Project kick-off: dosing station for concentration standards

The electrochemistry laboratory makes up its concentration standards by hand, and wants them repeatable. It needs a six-channel liquid dosing station: a pump station on wheels that doses five stock solutions and water, one at a time, into a 400 ml beaker standing beside it. We will build two a year.

The vessels are the laboratory's own:
- three capped 750 ml bottles, 76 mm across and 212 mm high
- two open one-litre bottles and a capped spare, 88 mm across and up to 244 mm high
- a five-litre water canister, 126 x 172 x 290 mm

Full, they weigh about 100 N. Each must come out by hand, without tools.

Targets:
- At least 35 ml a minute.
- After at most 75 ml of rinse water, under 2 % of a dose stays in the line.
- No metal touches the liquid.
- No liquid passes between vessels, and none runs out with the power off.
- Operation by hand or by the laboratory's single-board computer (85 x 56 mm, 5 V). One stop control halts all dosing.
- 12 V from an outside supply, 30 W at most. No mains on the station.
- Stored with its hoses on in a bay 850 mm wide, 350 mm deep and 700 mm high. The beaker and supply lead come off.
- At most 12 kg empty. Empty, it stands on a 10 degree slope.
- It takes 200 N from a hand leaning down over the bottles, and a 50 N downward knock on whatever stands proud. It is rolled over door sills with full bottles; allow 1 g sideways.
- Indoors, with splashes of dilute salt solution.

Material and bought parts should stay under EUR 1,500 a station. We are a small instrument workshop with two people on assembly and no budget for moulds or dies.

---

**Five stocks, one clean line**

A standard is a ratio of doses, so what matters most is that every channel is metered alike. Six small pumps would be the obvious layout, but their six tubes would wear at six rates and the ratios would drift. With one pump behind six valves, tube wear changes every dose by the same factor. A rotary selector would replace the six valves, but it stays open to a vessel when the power fails. Six normally closed solenoid valves shut by themselves.

I buy the valves complete: 12 V, 2.9 W, PTFE body, 2 mm passage, rated from vacuum to 2 bar. The pump lifts liquid from near the deck to ports at 507 mm, about 0.44 m or 4.3 kPa. Even 1 bar on the 3 mm seat is only 0.7 N, against a pull that I estimate at 6 N.

The valves' outlets join through five Y-pieces in a chain. Water enters at the far end, so it sweeps every hose that two liquids share. The branches from the five stocks aren't swept, so each ends in a silicone duckbill inside the Y-piece's barb, and stock can't sink out into the line. The shared line holds about 12 ml by estimate. At 41 ml a minute in a 4 mm bore the flow is laminar (Reynolds number about 200), so one line volume isn't enough. I run five, 62 ml in 90 s.

**A narrow station full of water**

In a single row, six bottles at 108 mm pitch, which leaves 20 mm for fingers between the widest, plus a 250 mm bay for the canister come to 898 mm, more than the storage bay. Two rows of three take the same bottles in a frame 620 mm long and 245 mm deep. All vessels stand on a plywood deck 60 mm above the floor.

The castors are 189 mm apart across the frame. With the wheels trailing inward, half the track is 81.5 mm, so a 10 degree slope allows a centre of gravity at 81.5 / tan 10° = 462 mm. I estimate 320 mm empty, which gives 14 degrees.

The frame is 20 mm slotted aluminium profile: 7.56 m x 178 mm² x 2.7 g/cm³ = 3.6 kg. Welded 20 x 20 x 1.5 steel tube would weigh 6.6 kg and need a jig and paint. With profile, holders and valve plates screw to the rails with no tooling, which also suits the cost aim. The pieces are sawn, and some are drilled. Ends that no other bar covers get a 0.3 mm chamfer.

One gantry rail runs over the gap between the bottle rows, from a post on the left to the tower over the canister. Three laminate plates lie across it, each with one valve hanging in front and one behind. A leaning hand's 200 N on a plate's end would give 200 x 71.5 / 60 = 240 MPa at the rail's edge.

So a cover of 9 mm plywood lies over the valves and their hose fittings, on spacers 11 mm above two more rails like the gantry's. These run along the front and the back, from posts on the left corners to the tower, with a clear span of 350 mm. With 200 N in the middle of one and simple supports, 17.5 N m / 715 mm³ = 24 MPa. In the middle of the cover, a strip 100 mm wide bends over 225 mm: 11.25 N m / 1350 mm³ = 8 MPa. I estimate that it sags 1 mm there, and it has 6 mm above the plates' screws.

The front bottles stand in slices of PVC pipe cemented to printed spacers, the rear ones in printed clips. At two stations a year, printing and sawing beat any mould.

**Squeezing one tube**

Only the tube of a roller pump and its plastic joiners are wetted, which settles the no-metal rule for the pump. Three acetal rollers reach 13.4 mm from the axis inside a track of 15 mm radius, so the tube's two 1 mm walls are squeezed from 2 to 1.6 mm. The tube wraps half a turn and the rollers stand 120 degrees apart, so one always pinches it and nothing runs through at rest.

The bore sweeps 7.07 mm² x 78.5 mm = 0.55 ml a turn. Less what the rollers squeeze away, I estimate 0.41 ml, or 41 ml a minute at 100 rpm.

The motor is a plain brushed gear motor, 0.15 N m rated and 0.5 N m stalled. Lifting the liquid takes under 1 mN m; the rest goes into kneading the tube. The rated torque is 11 N of drag at the rollers' outer radius, and I'll check by the running current that the tube needs less. A stepper or a flow meter would cost more, so doses are timed and each channel is calibrated by weight.

The casing is milled from acetal and the rotor turned from stainless steel. The rotor's outer end runs in a 684 ball bearing in the clear acrylic cover, which takes part of the rollers' thrust off the motor's shaft. Two dowels keep the cover on centre. With three screws out, the cover, rollers and tube lift off.

**Keeping the electrics above the drips**

The control case stands on the tower with its floor at 531 mm, above the valve ports and their hoses. Its cradle is two folded aluminium sheets. The walls are laser-cut plywood, and the panel is plywood over smoked acrylic, so the relays' lamps show. The sequencing computer has its own printed box over the canister, on an angle bolted under the side rail.

Each valve's relay is fed through the break contact of the next higher one, so only one valve can open whatever the toggles or the computer ask. A latching stop switch cuts 12 V to all seven drives. The controller watches the pump's current: about 0.3 A running and 0.75 A or more stalled, with a trip at 0.55 A.

The leads leave through a gland to seven keyed plugs under the tower's rail, then run along the gantry on tie mounts. A drive can be changed without opening the case.

**Building and serving it**

The deck gets its castors, and the base rails are joined and screwed to it. Then come posts, guard rails, tower, gantry and the cover's rails. The pump is built on its motor and screwed to the post. Plates, valves and the computer box follow, then the control box, which is wired and shut on the bench. Vessels and hoses go in last, and the cover is screwed down over the valves; then each channel is primed, rinsed and calibrated. Six screws free the cover when a valve is changed.

With its band opened, the canister is lifted over the 20 mm base rail, moved right to clear the tower post, and slides out at the front. Its handle has 59 mm of hand room under the computer box, and 34 mm when it is lifted by 25 mm.

**What holds and what is still open**

- *Vessels:* met for the front bottles, whose caps pass about 20 mm under the valves' leads; to be tested for the canister, whose lifted handle leaves little room for the hand, and for the rear bottles, which are tight. Lifted to the guard rail's top, an open bottle's rim passes 3.8 mm under the valve's tie and about 2 mm under its leads; the spare's cap barely clears. They must be tilted back over the rail.
- *35 ml a minute:* 41 estimated, to be tested.
- *Under 2 % left after 75 ml:* to be tested. After 62 ml, 0.7 % stays if the line mixes like a stirred vessel, but about 5 % of its contents would stay in a straight laminar hose, which would have to shrink to 6 ml to leave 2 % after 75 ml. The 0.08 ml left open in each branch is alone 2 % of a 4 ml dose, so the laboratory must name its smallest dose.
- *No metal in the liquid:* met. It touches PTFE, polypropylene, silicone, polyethylene and glass; in the valves a diaphragm keeps it off the steel core.
- *No cross-flow, no run-out:* met for the vessels by the closed valves, the relay chain and the pinched tube. Whether the delivery hose's open end drips when jolted is to be tested.
- *Hand and computer operation, stop:* met.
- *12 V, 30 W:* met. A dose takes 1 A, or 12 W, and a stalled pump 1.7 A, or 20 W. The input fuse is 2.5 A, and no mains comes aboard.
- *Storage bay:* met without outriggers, at about 745 x 295 x 631 mm with hoses, cable and toggles. Whether the folded outriggers fit into the 55 mm left in depth is to be checked.
- *12 kg:* about 10.4 kg estimated, to be weighed.
- *10 degree slope:* missed until all four castors lock. It tips only at about 14 degrees, an estimate to be tested, but would roll before 10: only the rear castors lock, and uphill they carry (81.5 - 56) / 163 = 16 % of the weight. Empty, 102 N x 81.5 / 41 = 203 N down on the outer edge of a front rail would tip it, which leaves no margin over a leaning hand's 200 N, so it is pushed low and lengthwise until its wheels stand outside the rails.
- *100 N of vessels:* met. The castors carry 20 kg each, and the full station weighs about 21 kg.
- *200 N hand:* missed at the cover's front and rear edges, where it brings the empty station to the point of tipping, until the wheels stand outside the rails. The cover itself holds at 8 MPa, or 17 MPa on a 50 mm strip along a short edge, 225 mm between spacers, against about 30 for birch plywood, and its rails at 24 MPa against 170. Each rail's tower end sits on one corner bracket, which only friction holds up on the post and which is to be proof-loaded.
- *50 N knocks:* met at the valves, hose fittings and pump, which all lie under the cover. On the bare tip of a long barb, 40 mm out from its valve, 50 N would break the 6 mm polypropylene thread, and on a bare plate's end it would twist the gantry rail's end joints with 50 N x 81.5 mm = 4.1 N m. At the grip on the computer box's lid the knock twists the side rail with 50 N x 170 mm = 8.5 N m; those joints, the rings' cemented joints and the computer's plug, 34 mm proud behind the control case, are to be tested.
- *1 g over sills:* missed. Across the frame the whole station, full, tips at about 0.33 g, with half a track of 81.5 mm under a centre of gravity about 245 mm up. Lengthwise half the track is 255 mm, but the weight sits toward the tower, so 1 g that way is to be checked. The castors need locking outriggers that hold the wheels farther from the middle than the centre of gravity is high, however they swivel. Folded in for the 350 mm bay, they must still keep the wheels outside the rails. The full canister, loose, would tip by itself too. Its weight sits about 120 mm up over a foot of 108 x 154 mm, so it would go lengthwise at 54 / 120 = 0.45 g and forward at 77 / 120 = 0.64 g. A hook-and-loop band, which opens by hand, therefore runs round it, 165 mm above the deck, and through two slots in a 3 mm aluminium bar across the tower's left posts. At 1 g the band, or the bar when the canister leans left, takes 51 N x 120 / 165 = 37 N, which bends the bar at 37 x 225 / 4 / 45 = 46 MPa. Whether friction holds the foot against the other 14 N is to be tested. So is the hold forward, where only the two slots steady the band against 51 N x (120 - 77) / 165 = 13 N. The other 38 N would need a friction of 0.75 under the foot, so a block on the deck must fill the 12 mm between it and the front base rail. The clips bend at about 10 MPa, against some 45 for PETG, but whether their arms spread and let an 88 mm bottle through the 69 mm gap is to be worked out; the cemented rings are to be tested.
- *Salt splashes:* missed as modelled. The profile is anodised and the cradle painted. Bare plywood would soak the splashes up, so it needs two coats of clear varnish, not in the model yet, edges and holes too; only the faces to be glued stay bare. The drive plugs and the pump's motor lie below the ports, unsealed, and need a drip shield.
- *EUR 1,500:* not costed. Stock profile, bought valves, printed holders and timed dosing serve it.

Three weaknesses stay open. Nothing senses level or flow, so an empty bottle spoils a standard unnoticed; the line needs a bubble sensor. One screw holds each valve plate, so only friction keeps it square; it needs a second. The computer's box is closed but not sealed, and needs a gasket.

The model that follows still has its narrow wheels. The outriggers and the other changes named above hold up its release, and together must keep to the 1.6 kg or so left under the weight limit.

design.py (build123d, millimetres) builds the pieces and their assembly, and ends with product, the parts list, where each made piece names the folder of its shop programs. Its other words: bodies: what moves as one, the first standing still; joins: how the copies of a body hold; joints: a tree, each at 0 in the pose drawn; holds_by: the pair that keeps a setting, or hand, or load; stops: copies that meet at the end of a range; cables: drawn only; order: each copy with the way it comes from, and how far; show: about six seconds of the product at work; beside: lies by the product; carries: the load of its use; yearly: how many are made in a year; spec: the ratings, loads, sizes and flows of such a product; drives: what moves each axis. Part 1 of 3:

FILE: design.py
"""Six-channel liquid dosing station: six solenoid isolation valves choose a vessel, one roller pump meters it into the beaker."""

from math import acos, cos, degrees, radians, sin

from build123d import *


# Slotted profile 20 x 20, slot 6
BAR, BAR_CORNER, BAR_BORE = 20, 1.5, 4.2
HALF = BAR / 2
SLOT_WIDTH, SLOT_LIP, SLOT_ROOM, SLOT_DEPTH, SLOT_FLOOR = 6, 1.8, 12, 6, 5.8

# Frame
LENGTH, DEPTH, HEIGHT = 620, 245, 455
CASTOR_HEIGHT, DECK_THICK, DECK_OVERHANG = 48, 12, 1
DECK_Z = CASTOR_HEIGHT + DECK_THICK
BASE_Z, GUARD_Z, SIDE_Z, TOP_Z = DECK_Z + BAR, DECK_Z + 148, DECK_Z + 364, DECK_Z + HEIGHT
TOWER_X, MID_Y = 370, DEPTH / 2
ROWS_Y, ENDS_X, TOWER_XS = (HALF, DEPTH - HALF), (HALF, LENGTH - HALF), (TOWER_X + HALF, LENGTH - HALF)
BASE_RAIL, GUARD_RAIL, TOP_RAIL, SIDE_RAIL = LENGTH - 2 * BAR, TOWER_X - BAR, LENGTH - TOWER_X - 2 * BAR, DEPTH - 2 * BAR
TOWER_POST, SHORT_POST, GANTRY_POST = HEIGHT - 2 * BAR, GUARD_Z - BAR - BASE_Z, TOP_Z - BAR - GUARD_Z
BASE_HOLES, END_HOLES = (100, 280, 460), (60, DEPTH - 60)
HEAD_ROOM, DECK_SCREW_HOLE, DECK_SCREW_SINK, DECK_PILOT, DECK_PILOT_DEPTH = 8, 4, 7, 2.5, 9
BRACKET, BRACKET_WIDTH, BRACKET_WEB, BRACKET_HOLE, FLANGE = 20, 17, 2, 12, 3
CONNECTOR_LEG, CONNECTOR_HOLE, NUT_WIDTH, NUT_NECK, NUT_DEPTH = 22, 13, 10, 5.8, 4.8
CLEAR_M3, CLEAR_M4 = 3.4, 4.5

# Castors
CASTOR_INSET_X, CASTOR_INSET_Y = 42, 28
CASTOR_SPOTS = [(x, y) for y in (CASTOR_INSET_Y, DEPTH - CASTOR_INSET_Y) for x in (CASTOR_INSET_X, LENGTH - CASTOR_INSET_X)]
CASTOR_PLATE, CASTOR_PLATE_THICK, CASTOR_HOLES, CASTOR_TRAIL, WHEEL_D, WHEEL_WIDTH = 38, 2, 28, 13, 35, 14
AXLE_Z = WHEEL_D / 2 - CASTOR_HEIGHT
PEDAL_X, PEDAL_Z, PEDAL_LENGTH, PEDAL_BOSS, PEDAL_PIN, PEDAL_DROP, PEDAL_LIFT = 22, -11.5, 32, 5, 3, 20, 29  # the rear pair lock wheel and swivel
CASTOR_SCREW_SPOTS = [(x + i * CASTOR_HOLES / 2, y + j * CASTOR_HOLES / 2) for x, y in CASTOR_SPOTS for i in (-1, 1) for j in (-1, 1)]
DECK_SCREW_SPOTS = [(BAR + x, y) for y in ROWS_Y for x in BASE_HOLES] + [(x, y) for x in ENDS_X for y in END_HOLES]

# Vessels and their holders
CHANNEL_X, CHANNEL_PITCH = 86, 108
CHANNELS = [CHANNEL_X + k * CHANNEL_PITCH for k in range(3)]
HOLDER_HOLES = [x - BAR for x in CHANNELS]
RING_D, RING_WALL, RING_HEIGHT, RING_Z = 90, 3, 24, GUARD_Z - 27  # PVC pipe 90 x 3
SPACER_WIDTH, SPACER_THICK, TONGUE_WIDTH, TONGUE_HEIGHT, HOLDER_PILOT = 32, 10, 5.7, 1.5, 3.1
CLIP_BORE, CLIP_HEIGHT, CLIP_GAP, CLIP_GAP_TURN, CLIP_FOOT = 90, 28, 100, -15, 10
FRONT_Y, REAR_Y = BAR + SPACER_THICK + RING_D / 2, DEPTH - BAR - CLIP_FOOT - CLIP_BORE / 2
STOCK_D, STOCK_SIDE, STOCK_SHOULDER, STOCK_HEIGHT, STOCK_NECK = 76, 148, 187, 207, 25
CAP_D, CAP_HEIGHT, CAP_TOP, CAP_RIBS, CAP_RIB_HEIGHT = 32, 22, 2, 30, 17
JAR_D, JAR_SIDE, JAR_SHOULDER, JAR_HEIGHT, JAR_NECK, SPARE_NECK, SPARE_CAP = 88, 180, 218, 242, 42, 32, 18
CANISTER_X, CANISTER_Y, CANISTER_NECK, CANISTER_NECK_Y, CANISTER_HEIGHT = 452, 118, 42, -58, 290
CANISTER_ROWS = [(0, 108, 154, 18), (4, 120, 166, 24), (12, 126, 172, 26), (212, 126, 172, 26), (226, 121, 171, 26), (246, 94, 168, 26), (260, 66, 165, 26), (265, 50, 162, 22)]
SCOOP_Y, SCOOP_LENGTH, SCOOP_Z, SCOOP_CORNER, HANDLE_SPAN, HANDLE_Z = 23, 74, 243, 16, 94, 277  # a hand on the handle clears the computer box
NECK_BEAD, NECK_LEAD, NECK_TURNS, FIELD_ARC, FIELD_Z, FIELD_HEIGHT, FIELD_RISE = 2.6, 6, 1.75, 85, 192, 18, 0.6  # screw threads of the open necks; raised field on the shoulder
BEAKER_X, BEAKER_Y, BEAKER_D, BEAKER_HEIGHT = -138, 122, 80, 110

# Hook-and-loop band round the canister, through a bar on the tower's left posts
BELT_Z, BELT_WIDTH, BELT_THICK, BELT_CUT, BELT_BAR, BELT_SLOT, BELT_LAP = GUARD_Z + 17, 10, 1.2, 15, 30, 3.5, 120
BELT_YS, BELT_RIGHT = [CANISTER_Y + s * CANISTER_ROWS[2][2] / 2 for s in (-1, 1)], CANISTER_X + CANISTER_ROWS[2][1] / 2

# Valve plates and valves; the valve's own z runs from its mounting face toward the can
PLATE_LENGTH, PLATE_WIDTH, PLATE_THICK, PLATE_SPARE_HOLE, PLATE_SPARE_HOLES = 163, 40, 3, 2.5, (17, 111)
VALVE_OFFSET, VALVE_TURN, VALVE_D, VALVE_LENGTH, BODY_HEIGHT = 49, 20, 25.4, 60, 17
PORT_Z, PORT_FACE, PORT_SPOT, PORT_THREAD, PORT_PITCH = 7.5, 11.7, 8, 6, 1  # M6 flat-bottom ports
PORT_DEPTH, PORT_GAP = 6, 0.5  # a fitting's nose seals on the port's floor, and its shoulder stands clear
PASSAGE, OUTLET_X, PASSAGE_Z, SEAT_Z, SEAT_D, SEAT_HEIGHT, CHAMBER_D, CHAMBER_END = 2, -3.8, 7, 12.5, 3, 0.5, 10, 15
STROKE, ARMATURE_D, ARMATURE_END, GUIDE_D = 0.7, 6, 42, 6.08
CAN_Z, LEAD_Y, LEAD_HOLE, LEAD_RECESS = 19, 7.5, 4, 2
EDGE = 0.3
TIE_WIDTH, TIE_THICK, BAND_WIDTH, BAND_THICK, BAND_Z, RAIL_TIE_X = 4.6, 1.2, 2.5, 1, 21, 28
TIE_GROOVE, TIE_GROOVE_DEPTH = 1, 0.3

# Plywood cover over the valves; its spacers lift it clear of the plates' screws and ties
ROOF_THICK, ROOF_LIFT, ROOF_SPACER_D, ROOF_CORNER = 9, 11, 16, 5
ROOF_SCREWS = [(x, y) for y in ROWS_Y for x in (20, TOWER_X / 2, TOWER_X - 20)]

# Fittings and hoses
HOSE_D, HOSE_BORE, BARB_D, BARB_LENGTH = 6, 4, 4.4, 11
NIPPLE_D, NIPPLE_END, BARB_NUT_D, BARB_NUT_END, LONG_BARB, SHORT_BARB = 7, 23, 10, 36, 41, 22.5
HEX_FLATS, HEX_START, HEX_END = 8, 19.5, 22.5
NOSE_D, NOSE_LENGTH, NUT_FLOOR = 4.4, 0.8, NIPPLE_END + PORT_DEPTH  # the barb nut has the same flat-bottom port as the valve
Y_ANGLE, Y_BARB, Y_BORE = 25, 9, 2.5
CHECK_D, CHECK_BORE, CHECK_FLANGE, CHECK_BARREL, CHECK_LENGTH, CHECK_LIPS, CHECK_SLIT = 2.55, 1.7, 0.6, 2, 5, 0.5, 0.1  # a duckbill in the barb of each stock's branch

# Roller pump; its own z runs from the motor's face toward the cover, x toward the hoses
PUMP_BACK, PUMP_FRONT, PUMP_SIDE, PUMP_THICK, PUMP_CORNER, PUMP_Z = 22, 33, 20, 16, 4, 429
EAR_THICK, EAR_HEIGHT, EAR_HOLE = 5, 14, 27
TRACK_D, PUMP_FLOOR, TUBE_D, TUBE_BORE, TUBE_Z, TUBE_END, TUBE_WAY = 30, 3, 5, 3, 11.8, 26, 4.8  # the ways squeeze the tube's ends on their barbs
TUBE_R = (TRACK_D - TUBE_D) / 2
COLLAR_D, COLLAR_LENGTH, COLLAR_PLAY, POCKET_WIDTH, POCKET_CORNER = 8, 4, 0.2, 11.2, 1.6  # pocket and cover shut each joiner's collar in, and so anchor the tube
TUBE_BARB_D, JOINER_NECK, JOINER_END = 3.6, 4.6, 9
MOTOR_BOSS, MOTOR_HOLES, MOTOR_SHAFT, MOTOR_FLAT, MOTOR_D, MOTOR_LENGTH, MOTOR_SINK = 7, 17, 4, 1.5, 25, 52, 6.8  # face of a 25 mm gear motor
SHAFT_END, SHAFT_INSIDE, MOTOR_TAB, TAB_SLEEVE_D, TAB_SLEEVE_LENGTH, TAB_SHRINK = 12.5, 3.9, (0.5, 2.5, 4), 3.4, 8, 0.05
MOTOR_TIE_Z, MOTOR_TIE_TURN, MOTOR_TIE_TAIL = -16, -14, 105  # the tie grips the pump's two leads on the gearbox; its tail hangs down uncut
COVER_THICK, KEY_HOLE, DOWEL_SEAT, DOWEL_HOLE, DOWEL_LENGTH, DOWEL_DEPTH, PIN_DRILL = 5, 3.5, 2.95, 3.03, 10, 6, 2.8
COVER_SCREWS, COVER_DOWELS = [(-16.5, -14.5), (-16.5, 14.5), (20, 5.5)], [(-17.5, 6.5), (20, -5.5)]
ROTOR_Z, ROTOR_D, ROTOR_DISC, HUB_D, HUB_END, SET_SCREW_Z = 3.5, 29, 4, 10, 15.5, 10.5
SHAFT_DEPTH = SHAFT_END - ROTOR_Z  # the bore's flat floor stops on the shaft's end, and so sets the rotor 0.5 clear of both floor and cover
BEARING_BORE, BEARING_D, BEARING_WIDTH, BEARING_SHOULDER, BEARING_Z = 4, 9, 4, 5.4, 16.5  # 684; it takes six tenths of the rollers' thrust off the motor
BALL_D, BALL_ORBIT = 1.6, (BEARING_BORE + BEARING_D) / 4
JOURNAL_D, BEARING_SEAT = BEARING_BORE + 0.006, BEARING_D + 0.01  # m5, tight on the rotor; H7, free to slide in the cover
ROLLER_D, ROLLER_WIDTH, ROLLER_BORE, ROLLER_ORBIT, ROLLER_EDGE = 8, 8, 3.1, 9.4, 0.5  # the tube's two walls are squeezed from 2 to 1.6
PIN_D, PIN_HOLE, PIN_LENGTH = 3, 2.98, 12  # with the cover off, the rollers lift off their pins and the tube lifts out
ROLLER_SPOTS = [(ROLLER_ORBIT * cos(radians(a)), ROLLER_ORBIT * sin(radians(a))) for a in (60, 180, 300)]

# Cradle
CRADLE_X, SHEET, SHEET_RADIUS = 503, 2, 2
TRAY_WIDTH, TRAY_LENGTH, TRAY_HEIGHT, CHEEKS_WIDTH, CHEEKS_LENGTH, CHEEKS_HEIGHT = 156, 244, 43, 141, 235, 88
TRAY_CORNER, CHEEKS_CORNER = 1, 3
TRAY_LIPS, LIP_HEIGHT = [(-20, 38), (52, 26)], 2  # on the front wall: middle and width of each
MOUNT_WIDTH, MOUNT_HEIGHT, MOUNT_REACH, MOUNT_PITCH, MOUNT_INSET, INSERT_HOLE, INSERT_DEPTH = 17, 12, 19, 110, 11, 4, 8
POST_D, POST_HEIGHT = 8, 40
POST_SPOTS = [(i * MOUNT_PITCH / 2, j * (MID_Y - MOUNT_INSET)) for j in (-1, 1) for i in (-1, 1)]
TRAY_Z = TOP_Z + MOUNT_HEIGHT
FLOOR_Z = TRAY_Z + 2 * SHEET
GLAND_Y, GLAND_Z, GLAND_HOLE, GLAND_BORE, LEAD_WAY = 210, 598, 16.5, 10, 12  # gland and wall pass the loom's PH plugs, 7.3 across corners
STOP_Y, STOP_Z, STOP_HOLE, STOP_TABS, STOP_DEPTH = 85, 588, (19.4, 13.1), 7, 17.1  # on the left cheek, beside the toggles

# Control case; places on its panel and board count from its middle
CASE_X, CASE_Y, CASE_WIDTH, CASE_LENGTH, PLY = 510, 126, 118, 204, 3
LOWER_SPACER, BOARD_THICK, UPPER_SPACER, BOARD_WIDTH, BOARD_LENGTH, BOARD_HOLE = 40, 1.6, 35, 111, 197, 3.2
TENON_HEIGHTS, TENON_WIDTH, TENON_PLAY = (20, 56), 18, 0.3  # side walls into the back wall
CASE_HEIGHT = LOWER_SPACER + BOARD_THICK + UPPER_SPACER
BOARD_Z, PANEL_Z = FLOOR_Z + LOWER_SPACER, FLOOR_Z + CASE_HEIGHT
PANEL_WIDTH, PANEL_LENGTH, PANEL_CORNER, PANEL_SCREW_ROOM = 120, 206, 3, 9
PANEL_SCREWS = [(-50, -94), (0, -94), (50, -94), (-50, -61), (-9, -61), (50, -56), (50, -19), (-50, 94), (-9, 94), (50, 94)]
BOARD_POSTS = PANEL_SCREWS + [(-50, 17)]
FLOOR_HOLES = POST_SPOTS + [(CASE_X - CRADLE_X + x, CASE_Y - MID_Y + y) for x, y in BOARD_POSTS]
WINDOW_AT, WINDOW_WIDTH, WINDOW_LENGTH, WINDOW_CORNER = (-11.5, 17), 23, 138, 3
TOGGLE_PITCH, TOGGLE_Y, TOGGLE_HOLE, TOGGLE_THROW, TOGGLE_PIVOT = 14.5, -77.5, 6.4, 12, 7
TOGGLE_XS = [(k - 3.5) * TOGGLE_PITCH for k in range(8)]
TOGGLE_LEANS = [-1, 1, 1, 1, 1, 1, 1, -1]  # valves 1 to 6, pump, manual mode; 1 leans to the front
LAMP_SPOTS, LAMP_HOLE = [(37, 7), (37, 51)], 3.3
SOCKET_Z, JACK_X, LINK_X, SOCKET_HOLE = 60, 36, -30, 8.4  # on the back wall
LINK_THREAD, LINK_INSIDE, LINK_FLANGE, LINK_NOSE, LINK_LENGTH = 8, 9, 2.5, 10, 34  # M8 connector, IEC 61076-2-104
RELAY_YS = [-44 + k * 18 for k in range(7)]
OUTPUT_X, TOGGLE_PLUG_Y, LAMP_PLUGS, SUPPLY_PLUG, STOP_PLUG, LINK_PLUG = -41, -70, [(49, -3), (49, 12)], (38, 77), (17, 77), (-30, 83)
TOGGLE_PLUG_XS = [(k - 3.5) * 13 for k in range(8)]
OUTPUT_PITCH, SIGNAL_PITCH, POWER_PITCH, STOP_PITCH, LINK_D = 2, 2.5, 3.96, 3, 4.5  # JST PH, XH and VH plugs, Molex Micro-Fit 3.0; the cable to the computer

# The drives' leads lie four abreast under the gantry rail, tied to a mount in its slot ahead of each plate
LEAD_D, LEAD_PITCH, LEAD_BEND, DROP_BEND = 1.2, 1.25, 4, 8
LOOM_TIE_XS, LOOM_COUNTS = [x + CHANNEL_PITCH / 2 for x in CHANNELS[::-1]], (14, 8, 4)
SADDLE_BASE, SADDLE_SCREW, SADDLE_LENGTH, SADDLE_WIDTH, SADDLE_HEIGHT, SADDLE_BRIDGE = 10, 10, 9, 6, 9, 2.5

# Socket strip under the tower's left cross rail, behind the gantry rail: a JST SM panel socket for each drive
STRIP_Y, STRIP_PITCH, STRIP_REACH, STRIP_THICK, STRIP_FOOT, STRIP_SCREWS, STRIP_PLAY = 172, 13.5, 20, 2, 60, 44, 0.3
STRIP_YS = [(k - 3) * STRIP_PITCH for k in range(7)]
DRIVE_SOCKET, DRIVE_PLUG, PLUG_NOSE, SOCKET_COLLAR, SOCKET_CATCH, CONTACT_HOLE = 14, 7, 7, (10, 6.4), (2.6, 1.4), 1.3

# Computer box; its own z runs from its base toward the lid
BOX_X, BOX_Y, BOX_Z = 588, 116, 441
BOX_LENGTH, BOX_WIDTH, BOX_DEPTH, BOX_WALL, BOX_CORNER, BOX_RIM, BOX_RIM_DEPTH = 150, 74, 122, 2.4, 8, 1.5, 10
BOX_FIELD_Z, BOX_FIELD, BOX_FIELD_DEPTH = 16, (113, 86), 0.3  # sunk into its top
LID_THICK, LID_PILOT, LID_BOSS = 8, 2.3, 8
LID_SCREWS = [(i * (BOX_LENGTH / 2 - 6), j * (BOX_WIDTH / 2 - 6)) for i in (-1, 1) for j in (-1, 1)]
GRIP_LENGTH, GRIP_WIDTH, GRIP_HEIGHT, GRIP_FLOOR = 26, 12, 18, 3
COMPUTER_HOLES, COMPUTER_Z, COMPUTER_BOSS, COMPUTER_PILOT = (58, 49), 13, 6, 1.8
BOX_BASE, BOX_BOLTS, BOX_BOLT_Z, BOX_CABLE_AT, WASHER = 4, 84, 452, (47, 52), 0.8
ANGLE_LENGTH, ANGLE_FOOT, ANGLE_HEIGHT, ANGLE_HOLES = 100, LENGTH - BOX_X, 65, 64
ANGLE_Z, ANGLE_YS = SIDE_Z - BAR - FLANGE, [BOX_Y + s * ANGLE_HOLES / 2 for s in (-1, 1)]  # its foot lies under the side rail, bolted through from the upper slot
SIDE_HOLES = [y - BAR for y in ANGLE_YS]

X, Y, Z = Vector(1, 0, 0), Vector(0, 1, 0), Vector(0, 0, 1)
ON = (Align.CENTER, Align.CENTER, Align.MIN)
UNDER = (Align.CENTER, Align.CENTER, Align.MAX)
CUT = Mode.SUBTRACT


# ---------------------------------------------------------------- shared outlines

def bar_outline():
    """The profile's corners, counter-clockwise; the four outer ones carry their radius."""
    room_depth = SLOT_DEPTH - (SLOT_ROOM - SLOT_FLOOR) / 2
    flank = [(SLOT_WIDTH / 2, 0), (SLOT_WIDTH / 2, SLOT_LIP), (SLOT_ROOM / 2, SLOT_LIP), (SLOT_ROOM / 2, room_depth), (SLOT_FLOOR / 2, SLOT_DEPTH)]
    side = [(HALF, HALF, BAR_CORNER)] + [(u, HALF - d, 0) for u, d in flank] + [(-u, HALF - d, 0) for u, d in flank[::-1]]
    return [(c * u - s * v, s * u + c * v, r) for c, s in ((1, 0), (0, 1), (-1, 0), (0, -1)) for u, v, r in side]


def bar_section():
    with BuildSketch(Plane.YZ) as section:
        Polygon(*[p[:2] for p in bar_outline()], align=None)
        fillet([v for v in section.vertices() if min(abs(v.X), abs(v.Y)) > HALF - 0.01], BAR_CORNER)
        Circle(BAR_BORE / 2, mode=CUT)
    return section.sketch


def outline(points, plane=Plane.XZ):
    """A closed outline; on the XZ plane its points are (radius, height) for a revolve about Z."""
    with BuildSketch(plane) as drawn:
        with BuildLine():
            Polyline(*points, close=True)
        make_face()
    return drawn.sketch


def barb(start):
    """Outside of a hose barb that begins at start, as (radius, height) points."""
    return [(HOSE_BORE / 2, start), (HOSE_BORE / 2, start + 6), (BARB_D / 2, start + 6), (HOSE_BORE / 2 - 0.3, start + BARB_LENGTH)]


def rims(part, z, radius):
    """The circular edges of that radius at that height."""
    return [e for e in part.edges().filter_by(GeomType.CIRCLE) if abs(e.arc_center.Z - z) < 1e-3 and abs(e.radius - radius) < 1e-3]


def drill_point(diameter, depth):
    """A blind hole along -Z with the point of a 118 degree drill."""
    with BuildPart() as hole:
        revolve(outline([(0, 0), (diameter / 2, 0), (diameter / 2, -depth), (0, -depth - 0.3 * diameter)]), Axis.Z)
    return hole.part


# ---------------------------------------------------------------- frame

def sawn_bar(length):
    with BuildPart() as bar:
        extrude(bar_section(), length, dir=X)
    return bar.part


def deck_bar(length, holes):
    with BuildPart() as bar:
        extrude(bar_section(), length, dir=X)
        with Locations(*[(x, 0, HALF) for x in holes]):
            CounterBoreHole(DECK_SCREW_HOLE / 2, HEAD_ROOM / 2, SLOT_DEPTH, BAR)
        with Locations(*[(x, 0, HALF - SLOT_DEPTH) for x in holes]):
            CounterSinkHole(DECK_SCREW_HOLE / 2, DECK_SCREW_SINK / 2, BAR, 90)
    return bar.part


def with_open_ends(bar, *ends):
    """The bar with its edges broken on the ends that no other bar covers, which look along the given ways"""
    with BuildPart() as dressed:
        add(bar)
        for way_out in ends:
            chamfer(dressed.faces().sort_by(Axis((0, 0, 0), way_out))[-1].edges(), EDGE)
    return dressed.part


def make_base_rail():
    return deck_bar(BASE_RAIL, BASE_HOLES)


def make_end_rail():
    return with_open_ends(deck_bar(DEPTH, END_HOLES), -X, X)


def bolted_bar(length, holes):
    with BuildPart() as bar:
        extrude(bar_section(), length, dir=X)
        with Locations(*[(x, 0, HALF) for x in holes]):
            CounterBoreHole(CLEAR_M4 / 2, HEAD_ROOM / 2, SLOT_DEPTH, BAR)
    return bar.part


def make_guard_rail():
    return bolted_bar(GUARD_RAIL, HOLDER_HOLES)


def make_cross_rail():
    return with_open_ends(sawn_bar(DEPTH), -X, X)


def make_top_rail():
    return sawn_bar(TOP_RAIL)


def make_side_rail():
    return bolted_bar(SIDE_RAIL, SIDE_HOLES)


def make_gantry_rail():
    return with_open_ends(sawn_bar(TOWER_X), -X)


def make_tower_post():
    return sawn_bar(TOWER_POST)


def make_short_post():
    return sawn_bar(SHORT_POST)


def make_gantry_post():
    return sawn_bar(GANTRY_POST)


def make_deck():
    with BuildPart() as deck:
        with BuildSketch():
            with Locations((LENGTH / 2, MID_Y)):
                RectangleRounded(LENGTH + 2 * DECK_OVERHANG, DEPTH + 2 * DECK_OVERHANG, 2)
        extrude(amount=DECK_THICK)
        with Locations(*[(x, y, DECK_THICK) for x, y in DECK_SCREW_SPOTS]):
            Cylinder(DECK_PILOT / 2, DECK_PILOT_DEPTH, align=UNDER, mode=CUT)
        with Locations(*CASTOR_SCREW_SPOTS):
            Cylinder(DECK_PILOT / 2, DECK_PILOT_DEPTH, align=ON, mode=CUT)
    return deck.part


def make_corner_bracket():
    with BuildPart() as bracket:
        extrude(outline([(0, 0), (BRACKET, 0), (BRACKET, FLANGE), (FLANGE, BRACKET), (0, BRACKET)]), BRACKET_WIDTH / 2, both=True)
        with Locations((FLANGE, 0, FLANGE)):
            Box(BRACKET, BRACKET_WIDTH - 2 * BRACKET_WEB, BRACKET, align=(Align.MIN, Align.CENTER, Align.MIN), mode=CUT)
        with Locations(Location((BRACKET_HOLE, 0, 0)), Location((0, 0, BRACKET_HOLE), (0, 90, 0))):
            Cylinder(CLEAR_M4 / 2, FLANGE, align=ON, mode=CUT)
    return bracket.part


NUT_FLANK = [(NUT_NECK / 2, -0.5), (NUT_NECK / 2, -SLOT_LIP), (NUT_WIDTH / 2, -SLOT_LIP), (NUT_WIDTH / 2, -3.2), (3.4, -NUT_DEPTH)]


def make_hammer_nut(thread):
    with BuildPart() as nut:
        revolve(outline([(thread / 2, -0.5), *NUT_FLANK, (thread / 2, -NUT_DEPTH)]), Axis.Z)
        Box(NUT_NECK, BAR, BAR, mode=Mode.INTERSECT)
    return nut.part


def slot_connector(heel):
    """Two legs with set screws that lie in the slots at an inside corner; the first begins at heel."""
    tee = NUT_FLANK + [(-u, v) for u, v in NUT_FLANK[::-1]]
    with BuildPart() as connector:
        extrude(outline(tee, Plane.YZ.offset(heel)), CONNECTOR_LEG - heel, dir=X)
        extrude(outline([(v, u) for u, v in tee], Plane.XY.offset(0.2)), CONNECTOR_LEG - 0.2, dir=Z)
        if heel < 0:
            with Locations((heel, 0, -1)):
                Box(-heel - 0.5, NUT_NECK, 2, align=(Align.MIN, Align.CENTER, Align.MIN))
        else:
            extrude(outline([(heel, heel), (heel, -1), (4, -1), (-1, 4), (-1, heel)]), NUT_NECK / 2, both=True)
        with Locations(Location((CONNECTOR_HOLE, 0, 0)), Location((0, 0, CONNECTOR_HOLE), (0, 90, 0))):
            Cylinder(2, SLOT_DEPTH, align=UNDER, mode=CUT)
    return connector.part


def make_inner_connector():
    return slot_connector(-NUT_DEPTH)


def make_post_connector():
    return slot_connector(0.2)


def make_castor_plate():
    with BuildPart() as plate:
        with BuildSketch():
            RectangleRounded(CASTOR_PLATE, CASTOR_PLATE, 4)
        extrude(amount=-CASTOR_PLATE_THICK)
        revolve(outline([(0, -2), (12, -2), (13, -5.9), (3, -5.9), (3, -8.1), (5, -8.1), (5, -9.5), (0, -9.5)]), Axis.Z)
        with Locations(Location((0, 0, -CASTOR_PLATE_THICK), (180, 0, 0))), GridLocations(CASTOR_HOLES, CASTOR_HOLES, 2, 2):
            CounterSinkHole(DECK_SCREW_HOLE / 2, DECK_SCREW_SINK / 2, CASTOR_PLATE_THICK, 90)
    return plate.part


def make_castor_fork(locking=False):
    crown = [(PEDAL_X + 6, -6), (PEDAL_X + 6, PEDAL_Z)] if locking else [(12, -6)]
    with BuildPart() as fork:
        with BuildSketch(Plane.XZ):
            with BuildLine():
                Polyline((CASTOR_TRAIL - 6, AXLE_Z - 3), (-10, -8), (-10, -6), *crown, (CASTOR_TRAIL + 7, AXLE_Z))
                ThreePointArc((CASTOR_TRAIL + 7, AXLE_Z), (CASTOR_TRAIL + 1, AXLE_Z - 7), (CASTOR_TRAIL - 6, AXLE_Z - 3))
            make_face()
        extrude(amount=WHEEL_WIDTH / 2 + 2, both=True)
        with Locations((0, 0, -8)):
            Box(60, WHEEL_WIDTH + 1, CASTOR_HEIGHT, align=UNDER, mode=CUT)
        with Locations((0, 0, -6)):
            Cylinder(13, 2, align=UNDER)
            Cylinder(3.05, 2, align=UNDER, mode=CUT)
        with Locations(Location((CASTOR_TRAIL, 0, AXLE_Z), (90, 0, 0))):
            Cylinder(2.5, WHEEL_WIDTH + 7)
        if locking:
            with Locations(Location((PEDAL_X, 0, PEDAL_Z), (90, 0, 0))):
                Cylinder(PEDAL_PIN / 2, WHEEL_WIDTH + 6)
    return fork.part


def make_brake_pedal():
    top, axle = PEDAL_BOSS / 2, Vector(CASTOR_TRAIL - PEDAL_X, AXLE_Z - PEDAL_Z).rotate(Axis.Z, PEDAL_DROP)
    with BuildPart() as pedal:
        with BuildSketch(Plane.XZ):
            Polygon((0, top), (0, -top), (4, -top), (4, -7), (9, -9), (14, top - 2), (PEDAL_LENGTH, top - 2), (PEDAL_LENGTH, top), align=None)
            Circle(top)
            Circle(PEDAL_PIN / 2 + 0.05, mode=CUT)
            with Locations(axle):
                Circle(WHEEL_D / 2, mode=CUT)
        extrude(amount=WHEEL_WIDTH / 2 + 0.3, both=True)
    return pedal.part


def make_castor_wheel():
    with BuildPart() as wheel:
        Cylinder(WHEEL_D / 2, WHEEL_WIDTH)
        fillet(wheel.edges().filter_by(GeomType.CIRCLE), 2.5)
        Cylinder(6, WHEEL_WIDTH + 0.6)
        Hole(2.55)
    return wheel.part


# ---------------------------------------------------------------- vessels and holders

def make_bottle_ring():
    with BuildPart() as ring:
        with BuildSketch():
            Circle(RING_D / 2)
            Circle(RING_D / 2 - RING_WALL, mode=CUT)
        extrude(amount=RING_HEIGHT)
    return ring.part


def tongue(y, out, z):
    """The key on a holder's foot that enters the rail's slot"""
    return outline([(y + out * h, z + s * (TONGUE_WIDTH / 2 - h)) for h, s in ((0, -1), (TONGUE_HEIGHT, -1), (TONGUE_HEIGHT, 1), (0, 1))], Plane.YZ)


def make_ring_spacer():
    with BuildPart() as spacer:
        with BuildSketch():
            Rectangle(SPACER_WIDTH, 2 * SPACER_THICK, align=(Align.CENTER, Align.MIN))
            with Locations((0, SPACER_THICK + RING_D / 2)):
                Circle(RING_D / 2, mode=CUT)
        extrude(amount=HALF, both=True)
        extrude(tongue(0, -1, 0), SPACER_WIDTH / 2, both=True)
        with Locations(Plane.XZ):
            Hole(HOLDER_PILOT / 2)
    return spacer.part


def make_bottle_clip():
    face, screw_z = CLIP_BORE / 2 + CLIP_FOOT, CLIP_HEIGHT - HALF
    gap = [(CLIP_BORE * sin(radians(CLIP_GAP_TURN + a)), -CLIP_BORE * cos(radians(CLIP_GAP_TURN + a))) for a in (-CLIP_GAP / 2, 0, CLIP_GAP / 2)]
    with BuildPart() as clip:
        with BuildSketch() as band:
            Circle(CLIP_BORE / 2 + RING_WALL)
            Rectangle(SPACER_WIDTH, face, align=(Align.CENTER, Align.MIN))  # foot
            Circle(CLIP_BORE / 2, mode=CUT)
            Polygon((0, 0), *gap, align=None, mode=CUT)
            fillet([v for v in band.vertices() if v.Y < -HALF], 1.2)
        extrude(amount=CLIP_HEIGHT)
        extrude(tongue(face, 1, screw_z), SPACER_WIDTH / 2, both=True)
        with Locations(Location((0, face, screw_z), (90, 0, 0))):
            Cylinder(HOLDER_PILOT / 2, 3 * CLIP_FOOT, mode=CUT)
    return clip.part


def bottle_shape(radius, side, shoulder, height, neck, floor, dome):
    with BuildSketch(Plane.XZ) as shape:
        with BuildLine():
            Line((0, floor), (radius - 7, floor))
            JernArc((radius - 7, floor), (1, 0), 7, 90)
            Line((radius, floor + 7), (radius, side))
            Spline((radius, side), (neck, shoulder), tangents=((0, 1), (-1, dome)), tangent_scalars=(1.1, 1.1))
            Polyline((neck, shoulder), (neck, height), (0, height), (0, floor))
        make_face()
    return shape.sketch


def make_stock_bottle():
    with BuildPart() as bottle:
        revolve(bottle_shape(STOCK_D / 2, STOCK_SIDE, STOCK_SHOULDER, STOCK_HEIGHT, STOCK_NECK / 2, 0, 0.25), Axis.Z)
        revolve(bottle_shape(STOCK_D / 2 - 1, STOCK_SIDE, STOCK_SHOULDER - 1.5, STOCK_HEIGHT, STOCK_NECK / 2 - 2.5, 1, 0.25), Axis.Z, mode=CUT)
    return bottle.part


def make_stock_cap():
    with BuildPart() as cap:
        Cone(CAP_D / 2 + 0.5, CAP_D / 2 - 0.5, CAP_HEIGHT, align=ON)
        fillet(cap.edges().sort_by(Axis.Z)[-1], 3)
        with PolarLocations(CAP_D / 2 + 0.5, CAP_RIBS, 180 / CAP_RIBS):
            Box(1.8, 1.2, CAP_RIB_HEIGHT, align=ON, mode=CUT)  # grooves between the grip's ribs
        with Locations((0, 0, CAP_HEIGHT)):
            Cylinder(5, 3, align=ON)
        fillet(rims(cap, CAP_HEIGHT + 3, 5), 1.5)
        Cylinder(STOCK_NECK / 2, CAP_HEIGHT - CAP_TOP, align=ON, mode=CUT)
        Hole(HOSE_D / 2)
        with Locations((0, 7.5)):
            Hole(0.75)  # vent
    return cap.part


def neck_thread(neck, rim):
    """The round screw thread that a blown neck shows below its rim."""
    with BuildPart() as bead:
        with BuildLine():
            path = Helix(NECK_LEAD, NECK_LEAD * NECK_TURNS, neck / 2 - 0.2, center=(0, 0, rim - 4 - NECK_LEAD * NECK_TURNS))
        with BuildSketch(Plane(path @ 0, z_dir=path % 0)):
            RegularPolygon(NECK_BEAD / 2, 6)
        sweep(path=path, is_frenet=True)
    return bead.part


def litre_bottle(neck):
    with BuildPart() as bottle:
        revolve(bottle_shape(JAR_D / 2, JAR_SIDE, JAR_SHOULDER, JAR_HEIGHT, neck / 2, 0, 0.7), Axis.Z)
        with Locations((0, 0, JAR_SHOULDER + 2)):
            Cylinder(neck / 2 + 3, 3, align=ON)
        revolve(bottle_shape(JAR_D / 2 - 1, JAR_SIDE, JAR_SHOULDER - 0.5, JAR_HEIGHT, neck / 2 - 2, 1, 0.7), Axis.Z, mode=CUT)
    return bottle.part


def make_spare_bottle():
    return litre_bottle(SPARE_NECK)


def make_wide_bottle():
    with BuildPart() as field:
        revolve(bottle_shape(JAR_D / 2 + FIELD_RISE, JAR_SIDE, JAR_SHOULDER + FIELD_RISE, JAR_HEIGHT, JAR_NECK / 2, 0, 0.7), Axis.Z)
        revolve(bottle_shape(JAR_D / 2 - 0.5, JAR_SIDE, JAR_SHOULDER - 0.2, JAR_HEIGHT, JAR_NECK / 2 - 1, 0, 0.7), Axis.Z, mode=CUT)
        with BuildSketch(Plane.XY.offset(FIELD_Z)):
            Polygon((0, 0), *[Vector(0, -JAR_D).rotate(Axis.Z, a) for a in (0, FIELD_ARC)], align=None)
        extrude(amount=FIELD_HEIGHT, mode=Mode.INTERSECT)
    shell, bead = litre_bottle(JAR_NECK), neck_thread(JAR_NECK, JAR_HEIGHT)
    with BuildPart() as bottle:
        add([shell, field.part, bead])
    return bottle.part


def make_spare_cap():
    with BuildPart() as cap:
        Cylinder(SPARE_NECK / 2 + 2, SPARE_CAP + CAP_TOP, align=ON)
        fillet(cap.edges().sort_by(Axis.Z)[-1], 3)
        Cylinder(SPARE_NECK / 2, SPARE_CAP, align=ON, mode=CUT)
    return cap.part


def canister_sections(wall):
    sections = []
    for k, (z, width, depth, corner) in enumerate(CANISTER_ROWS):
        lift = wall if k < 2 else -wall if k > 4 else 0
        with BuildSketch(Plane.XY.offset(z + lift)) as section:
            RectangleRounded(width - 2 * wall, depth - 2 * wall, corner - wall)
        sections.append(section.sketch)
    return sections


def canister_body(wall):
    """The canister's outside, or with wall the room in it: its top dips under the handle."""
    sections = canister_sections(wall)
    with BuildPart() as body:
        for rows in (slice(0, 3), slice(2, 4), slice(3, None)):
            loft(sections[rows])
        with BuildSketch(Plane.YZ), Locations((SCOOP_Y, SCOOP_Z - wall)):
            RectangleRounded(SCOOP_LENGTH + 2 * wall, SCOOP_LENGTH, SCOOP_CORNER + wall, align=(Align.CENTER, Align.MIN))
        extrude(amount=SCOOP_LENGTH, both=True, mode=CUT)
    return body.part


def make_canister():
    top, front, back = CANISTER_ROWS[-1][0], SCOOP_Y - HANDLE_SPAN / 2, SCOOP_Y + HANDLE_SPAN / 2
    outside, inside, bead = canister_body(0), canister_body(1.1), neck_thread(CANISTER_NECK, CANISTER_HEIGHT)
    with BuildPart() as canister:
        add(outside)
        with Locations((0, CANISTER_NECK_Y, top - 4)):
            Cylinder(CANISTER_NECK / 2, CANISTER_HEIGHT - top + 4, align=ON)
        with Locations((0, CANISTER_NECK_Y, top + 5)):
            Cylinder(CANISTER_NECK / 2 + 2.5, 2, align=ON)
        with Locations((0, CANISTER_NECK_Y)):
            add(bead)
        with BuildLine(Plane.YZ) as grip:
            FilletPolyline((front, top - 0.5), (front, HANDLE_Z), (back, HANDLE_Z), (back, top - 0.5), radius=10)
        with BuildSketch(Plane.XY.offset(top - 0.5)):
            with Locations((0, front)):
                Ellipse(11, 6)
        sweep(path=grip.line)
        add(inside, mode=CUT)
        with Locations((0, CANISTER_NECK_Y, top - 10)):
            Cylinder(CANISTER_NECK / 2 - 2, CANISTER_HEIGHT, align=ON, mode=CUT)
    return canister.part


def make_canister_bar():
    with BuildPart() as bar:
        with BuildSketch():
            RectangleRounded(DEPTH, BELT_BAR, 3)
            with GridLocations(DEPTH - BAR, 0, 2, 1):
                Circle(CLEAR_M4 / 2, mode=CUT)
            with Locations(*[(y - MID_Y + s * BELT_THICK / 2, 0) for y, s in zip(BELT_YS, (-1, 1))]):
                Rectangle(BELT_SLOT, BELT_WIDTH + 2, mode=CUT)
        extrude(amount=FLANGE)
    return bar.part


def make_canister_band():
    """Drawn snug behind the bar, through its slots and round the canister; its ends overlap in front."""
    (front, back), left = BELT_YS, TOWER_X - FLANGE
    with BuildPart() as belt:
        with BuildSketch():
            inner = Polygon((left, front), (BELT_RIGHT - BELT_CUT, front), (BELT_RIGHT, front + BELT_CUT), (BELT_RIGHT, back - BELT_CUT), (BELT_RIGHT - BELT_CUT, back), (left, back), align=None)
            offset(amount=BELT_THICK)
            add(inner, mode=CUT)
        extrude(amount=BELT_WIDTH / 2, both=True)
        with Locations((BELT_RIGHT - BELT_CUT, front, 0)):
            Box(BELT_LAP, 2 * BELT_THICK, BELT_WIDTH, align=(Align.MAX, Align.MAX, Align.CENTER))
    return belt.part


def make_beaker():
    r, h, wall = BEAKER_D / 2, BEAKER_HEIGHT, 1.6
    with BuildPart() as beaker:
        revolve(outline([(0, 0), (r, 0), (r, h - 7), (r + 3, h), (0, h)]), Axis.Z)
        fillet(rims(beaker, 0, r), 6)
        with Locations(Location((-r + 7, 0, h - 18), (0, -15, 0))):  # spout
            Cone(5, 11, 24, align=ON)
            Cone(5 - wall, 11 - wall, 24, align=ON, mode=CUT)
        revolve(outline([(0, 2), (r - 6, 2), (r - wall, 6), (r - wall, h - 7), (r + 3 - wall, h), (0, h)]), Axis.Z, mode=CUT)
        split(bisect_by=Plane.XY.offset(h - 0.1), keep=Keep.BOTTOM)
    return beaker.part


# ---------------------------------------------------------------- valves

def make_valve_cover():
    with BuildPart() as cover:
        with BuildSketch():
            with Locations((TOWER_X / 2, MID_Y)):
                RectangleRounded(TOWER_X, DEPTH, ROOF_CORNER)
        extrude(amount=ROOF_THICK)
        chamfer(cover.edges().group_by(Axis.Z)[-1], 1)
        with Locations(*ROOF_SCREWS):
            Hole(CLEAR_M4 / 2)
    return cover.part


def make_valve_cover_spacer():
    with BuildPart() as spacer:
        Cylinder(ROOF_SPACER_D / 2, ROOF_LIFT, align=ON)
        chamfer(spacer.edges().filter_by(GeomType.CIRCLE), EDGE)
        Hole(CLEAR_M4 / 2)
    return spacer.part


def make_valve_plate():
    with BuildPart() as plate:
        Box(PLATE_WIDTH, PLATE_LENGTH, PLATE_THICK, align=ON)
        Hole(CLEAR_M3 / 2)
        with GridLocations(*PLATE_SPARE_HOLES, 2, 2):
            Hole(PLATE_SPARE_HOLE / 2)
    return plate.part


# Each valve is bought complete and leak-tested. Of its inside only the passages and the moving core are drawn; its coil, spring, residual-gap shim,
# guide tube and unpierced diaphragm are its maker's

def make_valve_body():
    ports = [Plane((s * PORT_FACE, 0, PORT_Z), z_dir=(s, 0, 0)) for s in (1, -1)]
    with BuildPart() as body:
        Cylinder(VALVE_D / 2, BODY_HEIGHT, align=ON)
        chamfer(rims(body, 0, VALVE_D / 2), EDGE)
        with Locations((0, 0, SEAT_Z - SEAT_HEIGHT)):
            Cylinder(GUIDE_D / 2, BODY_HEIGHT, align=ON, mode=CUT)
            Cylinder(CHAMBER_D / 2, CHAMBER_END - SEAT_Z + SEAT_HEIGHT, align=ON, mode=CUT)
            Cylinder(SEAT_D / 2, SEAT_HEIGHT, align=ON)
        with Locations((0, 0, SEAT_Z), (OUTLET_X, 0, SEAT_Z)):
            add(drill_point(PASSAGE, SEAT_Z - PASSAGE_Z + EDGE), mode=CUT)
        with Locations(*ports):
            Cylinder(PORT_SPOT / 2, 2, align=ON, mode=CUT)
            Cylinder(PORT_THREAD / 2, PORT_DEPTH, align=UNDER, mode=CUT)
        for port, reach in zip(ports, (PORT_FACE, PORT_FACE + OUTLET_X)):
            with Locations(port):
                add(drill_point(PASSAGE, reach - EDGE), mode=CUT)
    return body.part


def make_valve_can():
    r = VALVE_D / 2
    with BuildPart() as can:
        revolve(outline([(GUIDE_D / 2, BODY_HEIGHT), (r, BODY_HEIGHT), (r, CAN_Z - EDGE), (r - EDGE, CAN_Z), (r, CAN_Z + EDGE), (r, VALVE_LENGTH),
                         (0, VALVE_LENGTH), (0, ARMATURE_END + STROKE), (GUIDE_D / 2, ARMATURE_END + STROKE)]), Axis.Z)
        chamfer(rims(can, VALVE_LENGTH, r), 2 * EDGE)
        with Locations((0, LEAD_Y, VALVE_LENGTH)):
            Cylinder(LEAD_HOLE / 2, LEAD_RECESS, align=UNDER, mode=CUT)  # the two leads are potted in here
    return can.part


def make_armature():
    with BuildPart() as armature:
        with Locations((0, 0, SEAT_Z)):
            Cylinder(ARMATURE_D / 2, ARMATURE_END - SEAT_Z, align=ON)
        chamfer(armature.edges().filter_by(GeomType.CIRCLE), EDGE)
    return armature.part


def make_valve_tie():
    r, w = VALVE_D / 2, PLATE_WIDTH / 2
    half = [(w, PLATE_THICK), (w, 0), (r, -CAN_Z), (r, -VALVE_LENGTH)]
    with BuildPart() as tie:
        with BuildSketch(Plane.XZ):
            inner = Polygon(*[(-u, v) for u, v in half], *half[::-1], align=None)
            offset(amount=TIE_THICK)
            add(inner, mode=CUT)
        extrude(amount=TIE_WIDTH / 2, both=True)
        with Locations((0, 0, PLATE_THICK + TIE_THICK)):
            Box(2 * PLATE_WIDTH, TIE_GROOVE, TIE_GROOVE_DEPTH, align=UNDER, mode=CUT)
        with Locations((-r - 0.5, 0, -45)):
            Box(5, TIE_WIDTH + 2.5, 6, align=(Align.MAX, Align.CENTER, Align.CENTER))
    return tie.part


def make_can_band():
    r = VALVE_D / 2
    corner = Vector(r + TIE_THICK, TIE_WIDTH / 2)
    touch = Vector(r, 0).rotate(Axis.Z, 35)
    with BuildPart() as band:
        with BuildSketch():
            with BuildLine():
                Polyline((touch.X, -touch.Y), (corner.X, -corner.Y), corner, touch)
                ThreePointArc(touch, (0, r), (-touch.X, touch.Y))
                Polyline((-touch.X, touch.Y), (-corner.X, corner.Y), -corner, -touch)
                ThreePointArc(-touch, (0, -r), (touch.X, -touch.Y))
            inner = make_face()
            offset(amount=BAND_THICK)
            add(inner, mode=CUT)
        extrude(amount=BAND_WIDTH / 2, both=True)
        with Locations((0, -r - 0.3)):
            Box(4.5, 4, 4.5, align=(Align.CENTER, Align.MAX, Align.CENTER))
    return band.part


def make_rail_tie():
    with BuildPart() as tie:
        with BuildSketch(Plane.YZ):
            RectangleRounded(BAR + 2 * TIE_THICK, BAR + 2 * TIE_THICK, BAR_CORNER + TIE_THICK)
            RectangleRounded(BAR, BAR, BAR_CORNER, mode=CUT)
        extrude(amount=TIE_WIDTH / 2, both=True)
        with Locations((0, 6, HALF + 0.5)):
            Box(TIE_WIDTH + 2.5, 7, 5, align=ON)
            Box(TIE_WIDTH, TIE_THICK, 6, align=ON)  # cut short under the cover
    return tie.part


def make_tie_mount():
    """A saddle for a cable tie, screwed to the rail; its tongue in the slot keeps it from turning."""
    with BuildPart() as mount:
        with BuildSketch():
            SlotCenterPoint((-SADDLE_SCREW / 2, 0), (0, 0), SADDLE_BASE)
            Rectangle(SADDLE_LENGTH, SADDLE_BASE)
            with Locations((-SADDLE_SCREW, 0)):
                Circle(CLEAR_M4 / 2, mode=CUT)
        extrude(amount=FLANGE)
        Box(SADDLE_LENGTH, TONGUE_WIDTH, TONGUE_HEIGHT, align=UNDER)
        Box(SADDLE_LENGTH, SADDLE_WIDTH, SADDLE_HEIGHT, align=ON)
        with Locations((0, 0, SADDLE_HEIGHT - SADDLE_BRIDGE)):
            Box(BAND_WIDTH + 1, SADDLE_BASE, BAND_THICK + 1, align=UNDER, mode=CUT)
    return mount.part


def make_loom_tie(leads):
    """Drawn tight round the saddle's bridge and so many leads."""
    rows, pair = divmod(leads, 4)
    half = [(SADDLE_WIDTH / 2, -SADDLE_BRIDGE), (SADDLE_WIDTH / 2, 0), (2 * LEAD_PITCH, rows * LEAD_PITCH), *[(LEAD_PITCH, (rows + 1) * LEAD_PITCH)] * bool(pair)]
    with BuildPart() as tie:
        with BuildSketch(Plane.YZ.shift_origin((0, 0, SADDLE_HEIGHT))):
            inner = Polygon(*half, *[(-u, v) for u, v in half[::-1]], align=None)
            offset(amount=BAND_THICK)
            add(inner, mode=CUT)
        extrude(amount=BAND_WIDTH / 2, both=True)
        with Locations((0, -SADDLE_WIDTH / 2 - EDGE, SADDLE_HEIGHT - 1)):
            Box(4.5, 4, 4.5, align=(Align.CENTER, Align.MAX, Align.CENTER))
    return tie.part


# ---------------------------------------------------------------- fittings and hoses; a fitting's z is its distance from the valve's axis

PORT_FLOOR = PORT_FACE - PORT_DEPTH
PORT_STUB = [(PASSAGE / 2, PORT_FLOOR), (NOSE_D / 2, PORT_FLOOR), (PORT_THREAD / 2, PORT_FLOOR + NOSE_LENGTH), (PORT_THREAD / 2, PORT_FACE + PORT_GAP),
             (NIPPLE_D / 2, PORT_FACE + PORT_GAP), (NIPPLE_D / 2, HEX_END)]


def port_fitting(end):
    """A flat-bottom fitting with its hexagon; end is the rest of its outline."""
    with BuildPart() as fitting:
        revolve(outline([*PORT_STUB, *end]), Axis.Z)
        with BuildSketch(Plane.XY.offset(HEX_START)):
            RegularPolygon(HEX_FLATS / 2, 6, major_radius=False, rotation=30)
            Circle(NIPPLE_D / 2 - 0.5, mode=CUT)
        extrude(amount=HEX_END - HEX_START)
    return fitting.part


def make_port_nipple():
    return port_fitting([(PORT_THREAD / 2, HEX_END), (PORT_THREAD / 2, NUT_FLOOR - NOSE_LENGTH), (NOSE_D / 2, NUT_FLOOR), (PASSAGE / 2, NUT_FLOOR)])


def make_barb_nut():
    with BuildPart() as nut:
        revolve(outline([(PORT_THREAD / 2, NIPPLE_END), (BARB_NUT_D / 2, NIPPLE_END), (BARB_NUT_D / 2, BARB_NUT_END - 1), (2.8, BARB_NUT_END), (2.8, LONG_BARB), *barb(LONG_BARB),
                         (PASSAGE / 2, LONG_BARB + BARB_LENGTH), (PASSAGE / 2, NUT_FLOOR), (PORT_THREAD / 2, NUT_FLOOR)]), Axis.Z)
        with PolarLocations(BARB_NUT_D / 2 + 0.4, 8):
            Cylinder(0.9, BARB_NUT_END, align=ON, mode=CUT)
    return nut.part


def make_port_barb():
    return port_fitting([*barb(SHORT_BARB), (PASSAGE / 2, SHORT_BARB + BARB_LENGTH)])


def make_hose_tie():
    with BuildPart() as tie:
        Cylinder(HOSE_D / 2 + BAND_THICK - 0.1, BAND_WIDTH)
        with Locations((0, HOSE_D / 2)):
            Box(3.5, 3.5, 4, align=(Align.CENTER, Align.MIN, Align.CENTER))
        Hole(HOSE_D / 2 - 0.1)
    return tie.part


def make_y_piece():
    arms = [Plane((0, 0, 0), z_dir=X.rotate(Axis.Z, a)) for a in (180, Y_ANGLE, -Y_ANGLE)]
    with BuildPart() as piece:
        Sphere(3.4)
        for arm in arms:
            revolve(outline([(0, 0), (2.8, 0), (2.9, Y_BARB), *barb(Y_BARB), (0, Y_BARB + BARB_LENGTH)], Plane((0, 0, 0), x_dir=Z, z_dir=Z.cross(arm.z_dir))), Axis((0, 0, 0), arm.z_dir))
        Sphere(1.6, mode=CUT)
        with Locations(*arms):
            Cylinder(Y_BORE / 2, Y_BARB + BARB_LENGTH, align=ON, mode=CUT)
    return piece.part


def make_check_valve():
    """A duckbill that passes toward -z: its flange lies on the barb's tip, where the hose grips it."""
    # Its lips are drawn just parted; they shut by themselves
    with BuildPart() as valve:
        for d, lips, lips_width, mode in ((CHECK_D, CHECK_LIPS, 0.8 * CHECK_D, Mode.ADD), (CHECK_BORE, CHECK_SLIT, 0.9 * CHECK_BORE, CUT)):
            with BuildPart(mode=mode):
                revolve(outline([(0, CHECK_FLANGE), (d / 2, CHECK_FLANGE), (d / 2, -CHECK_BARREL), (lips_width / 2, -CHECK_LENGTH), (0, -CHECK_LENGTH)]), Axis.Z)
                wedge = [(d, CHECK_FLANGE), (d, -CHECK_BARREL / 2), (lips / 2, -CHECK_LENGTH + 1), (lips / 2, -CHECK_LENGTH)]
                extrude(outline(wedge + [(-u, v) for u, v in wedge[::-1]]), CHECK_D, both=True, mode=Mode.INTERSECT)
        with BuildSketch():
            Circle(HOSE_BORE / 2 + 0.02)
            Circle(CHECK_BORE / 2, mode=CUT)
        extrude(amount=CHECK_FLANGE)
    return valve.part


def make_hose(start, way, end):
    """start and end are (mouth, direction in which the hose leaves it, straight length); way lists the points between."""
    (a, a_way, a_run), (b, b_way, b_run) = start, end
    with BuildLine() as path:
        Line(a, a + a_way * a_run)
        Spline(a + a_way * a_run, *way, b + b_way * b_run, tangents=(a_way, -b_way), tangent_scalars=(1, 1))
        Line(b + b_way * b_run, b)
    skins, mouths = [], []
    for d in (HOSE_D, HOSE_BORE):
        skin = Shell.sweep(Wire.make_circle(d / 2, Plane(a, z_dir=a_way)), path.wire())
        skins += skin.faces()
        mouths.append([Wire([skin.edges().filter_by(lambda e: e.is_closed).sort_by(lambda e: (e.center(CenterOf.MASS) - at).length)[0]]) for at in (a, b)])
    with BuildPart() as hose:
        add(Solid(Shell(skins + [Face(outer, [inner]) for outer, inner in zip(*mouths)])))
    return hose.part


# ---------------------------------------------------------------- pump

def pump_outline():
    with BuildSketch() as shape:
        with Locations(((PUMP_FRONT - PUMP_BACK) / 2, 0)):
            Rectangle(PUMP_FRONT + PUMP_BACK, 2 * PUMP_SIDE)
        fillet([v for v in shape.vertices() if v.X > 0], PUMP_CORNER)
    return shape.sketch


def collar_pockets():
    with BuildSketch(Plane.XY.offset(TUBE_Z - (COLLAR_D + COLLAR_PLAY) / 2)) as pockets:
        with Locations(*[(TUBE_END + COLLAR_LENGTH / 2, s * TUBE_R) for s in (1, -1)]):
            RectangleRounded(COLLAR_LENGTH + COLLAR_PLAY, POCKET_WIDTH, POCKET_CORNER)
    return pockets.sketch

def make_pump_casing():
    with BuildPart() as casing:
        extrude(pump_outline(), PUMP_THICK)
        with Locations((-PUMP_BACK, 0)):
            Box(EAR_THICK, 2 * (PUMP_SIDE + EAR_HEIGHT), PUMP_THICK, align=(Align.MIN, Align.CENTER, Align.MIN))
        fillet([e for e in casing.edges().filter_by(Axis.Z) if abs(e.center().X + PUMP_BACK - EAR_THICK) + abs(abs(e.center().Y) - PUMP_SIDE) < 0.01], 3)
        with Locations((0, 0, PUMP_FLOOR)):
            Cylinder(TRACK_D / 2, PUMP_THICK, align=ON, mode=CUT)
        with Locations(*[(0, s * TUBE_R, TUBE_Z - TUBE_D / 2) for s in (1, -1)]):
            Box(PUMP_FRONT, TUBE_WAY, PUMP_THICK, align=(Align.MIN, Align.CENTER, Align.MIN), mode=CUT)
        extrude(collar_pockets(), PUMP_THICK, mode=CUT)
        Hole(MOTOR_BOSS / 2)
        with Locations(*[(0, s * MOTOR_HOLES / 2, PUMP_FLOOR) for s in (1, -1)]):
            CounterSinkHole(CLEAR_M3 / 2, MOTOR_SINK / 2, PUMP_FLOOR, 90)
        with Locations(*[(x, y, PUMP_THICK) for x, y in COVER_SCREWS]):
            add(drill_point(INSERT_HOLE, INSERT_DEPTH), mode=CUT)
        with Locations(*[(x, y, PUMP_THICK) for x, y in COVER_DOWELS]):
            add(drill_point(PIN_DRILL, DOWEL_DEPTH + 1), mode=CUT)
            CounterSinkHole(DOWEL_SEAT / 2, DOWEL_SEAT / 2 + EDGE, DOWEL_DEPTH, 90)
        with Locations(Location((0, 0, SET_SCREW_Z), (0, 90, 0))):
            Cylinder(KEY_HOLE / 2, PUMP_FRONT, align=ON, mode=CUT)
        with Locations(*[Location((-PUMP_BACK, s * EAR_HOLE, PUMP_THICK / 2), (0, 90, 0)) for s in (1, -1)]):
            Cylinder(CLEAR_M4 / 2, EAR_THICK, align=ON, mode=CUT)
    return casing.part


def make_pump_cover():
    with BuildPart() as cover:
        extrude(pump_outline(), COVER_THICK)
        with Locations(*COVER_SCREWS):
            Hole(CLEAR_M3 / 2)
        for d, spots in ((DOWEL_HOLE, COVER_DOWELS), (BEARING_SEAT, [(0, 0)])):
            with Locations(*[Location((x, y, 0), (180, 0, 0)) for x, y in spots]):
                CounterSinkHole(d / 2, d / 2 + EDGE, COVER_THICK, 90)
    return cover.part


def make_pump_rotor():
    tip = BEARING_Z + BEARING_WIDTH + EDGE
    with BuildPart() as rotor:
        with Locations((0, 0, ROTOR_Z)):
            for d, end in ((ROTOR_D, ROTOR_Z + ROTOR_DISC), (HUB_D, HUB_END), (BEARING_SHOULDER, BEARING_Z), (JOURNAL_D, tip)):
                Cylinder(d / 2, end - ROTOR_Z, align=ON)
            Cylinder(MOTOR_SHAFT / 2, SHAFT_DEPTH, align=ON, mode=CUT)
        chamfer([edge for z, d in ((ROTOR_Z, ROTOR_D), (ROTOR_Z, MOTOR_SHAFT), (ROTOR_Z + ROTOR_DISC, ROTOR_D), (HUB_END, HUB_D), (tip, JOURNAL_D)) for edge in rims(rotor, z, d / 2)], EDGE)
        with Locations(*ROLLER_SPOTS):
            Hole(PIN_HOLE / 2, PUMP_THICK)
        with Locations(Location((0, 0, SET_SCREW_Z), (0, 90, 0))):
            Cylinder(1.25, HUB_D, align=ON, mode=CUT)  # M2.5
    return rotor.part


def make_roller():
    with BuildPart() as roller:
        Cylinder(ROLLER_D / 2, ROLLER_WIDTH, align=ON)
        chamfer(roller.edges().filter_by(GeomType.CIRCLE), ROLLER_EDGE)
        Hole(ROLLER_BORE / 2)
    return roller.part


def make_bearing_inner():
    with BuildPart() as ring:
        Cylinder(BALL_ORBIT - BALL_D / 4, BEARING_WIDTH, align=ON)
        Hole(BEARING_BORE / 2)
        with Locations((0, 0, BEARING_WIDTH / 2)):
            Torus(BALL_ORBIT, BALL_D / 2 + 0.02, mode=CUT)
    return ring.part


def make_bearing_outer():
    with BuildPart() as ring:
        Cylinder(BEARING_D / 2, BEARING_WIDTH, align=ON)
        Hole(BALL_ORBIT + BALL_D / 4)
        with Locations((0, 0, BEARING_WIDTH / 2)):
            Torus(BALL_ORBIT, BALL_D / 2)  # the row of balls
    return ring.part
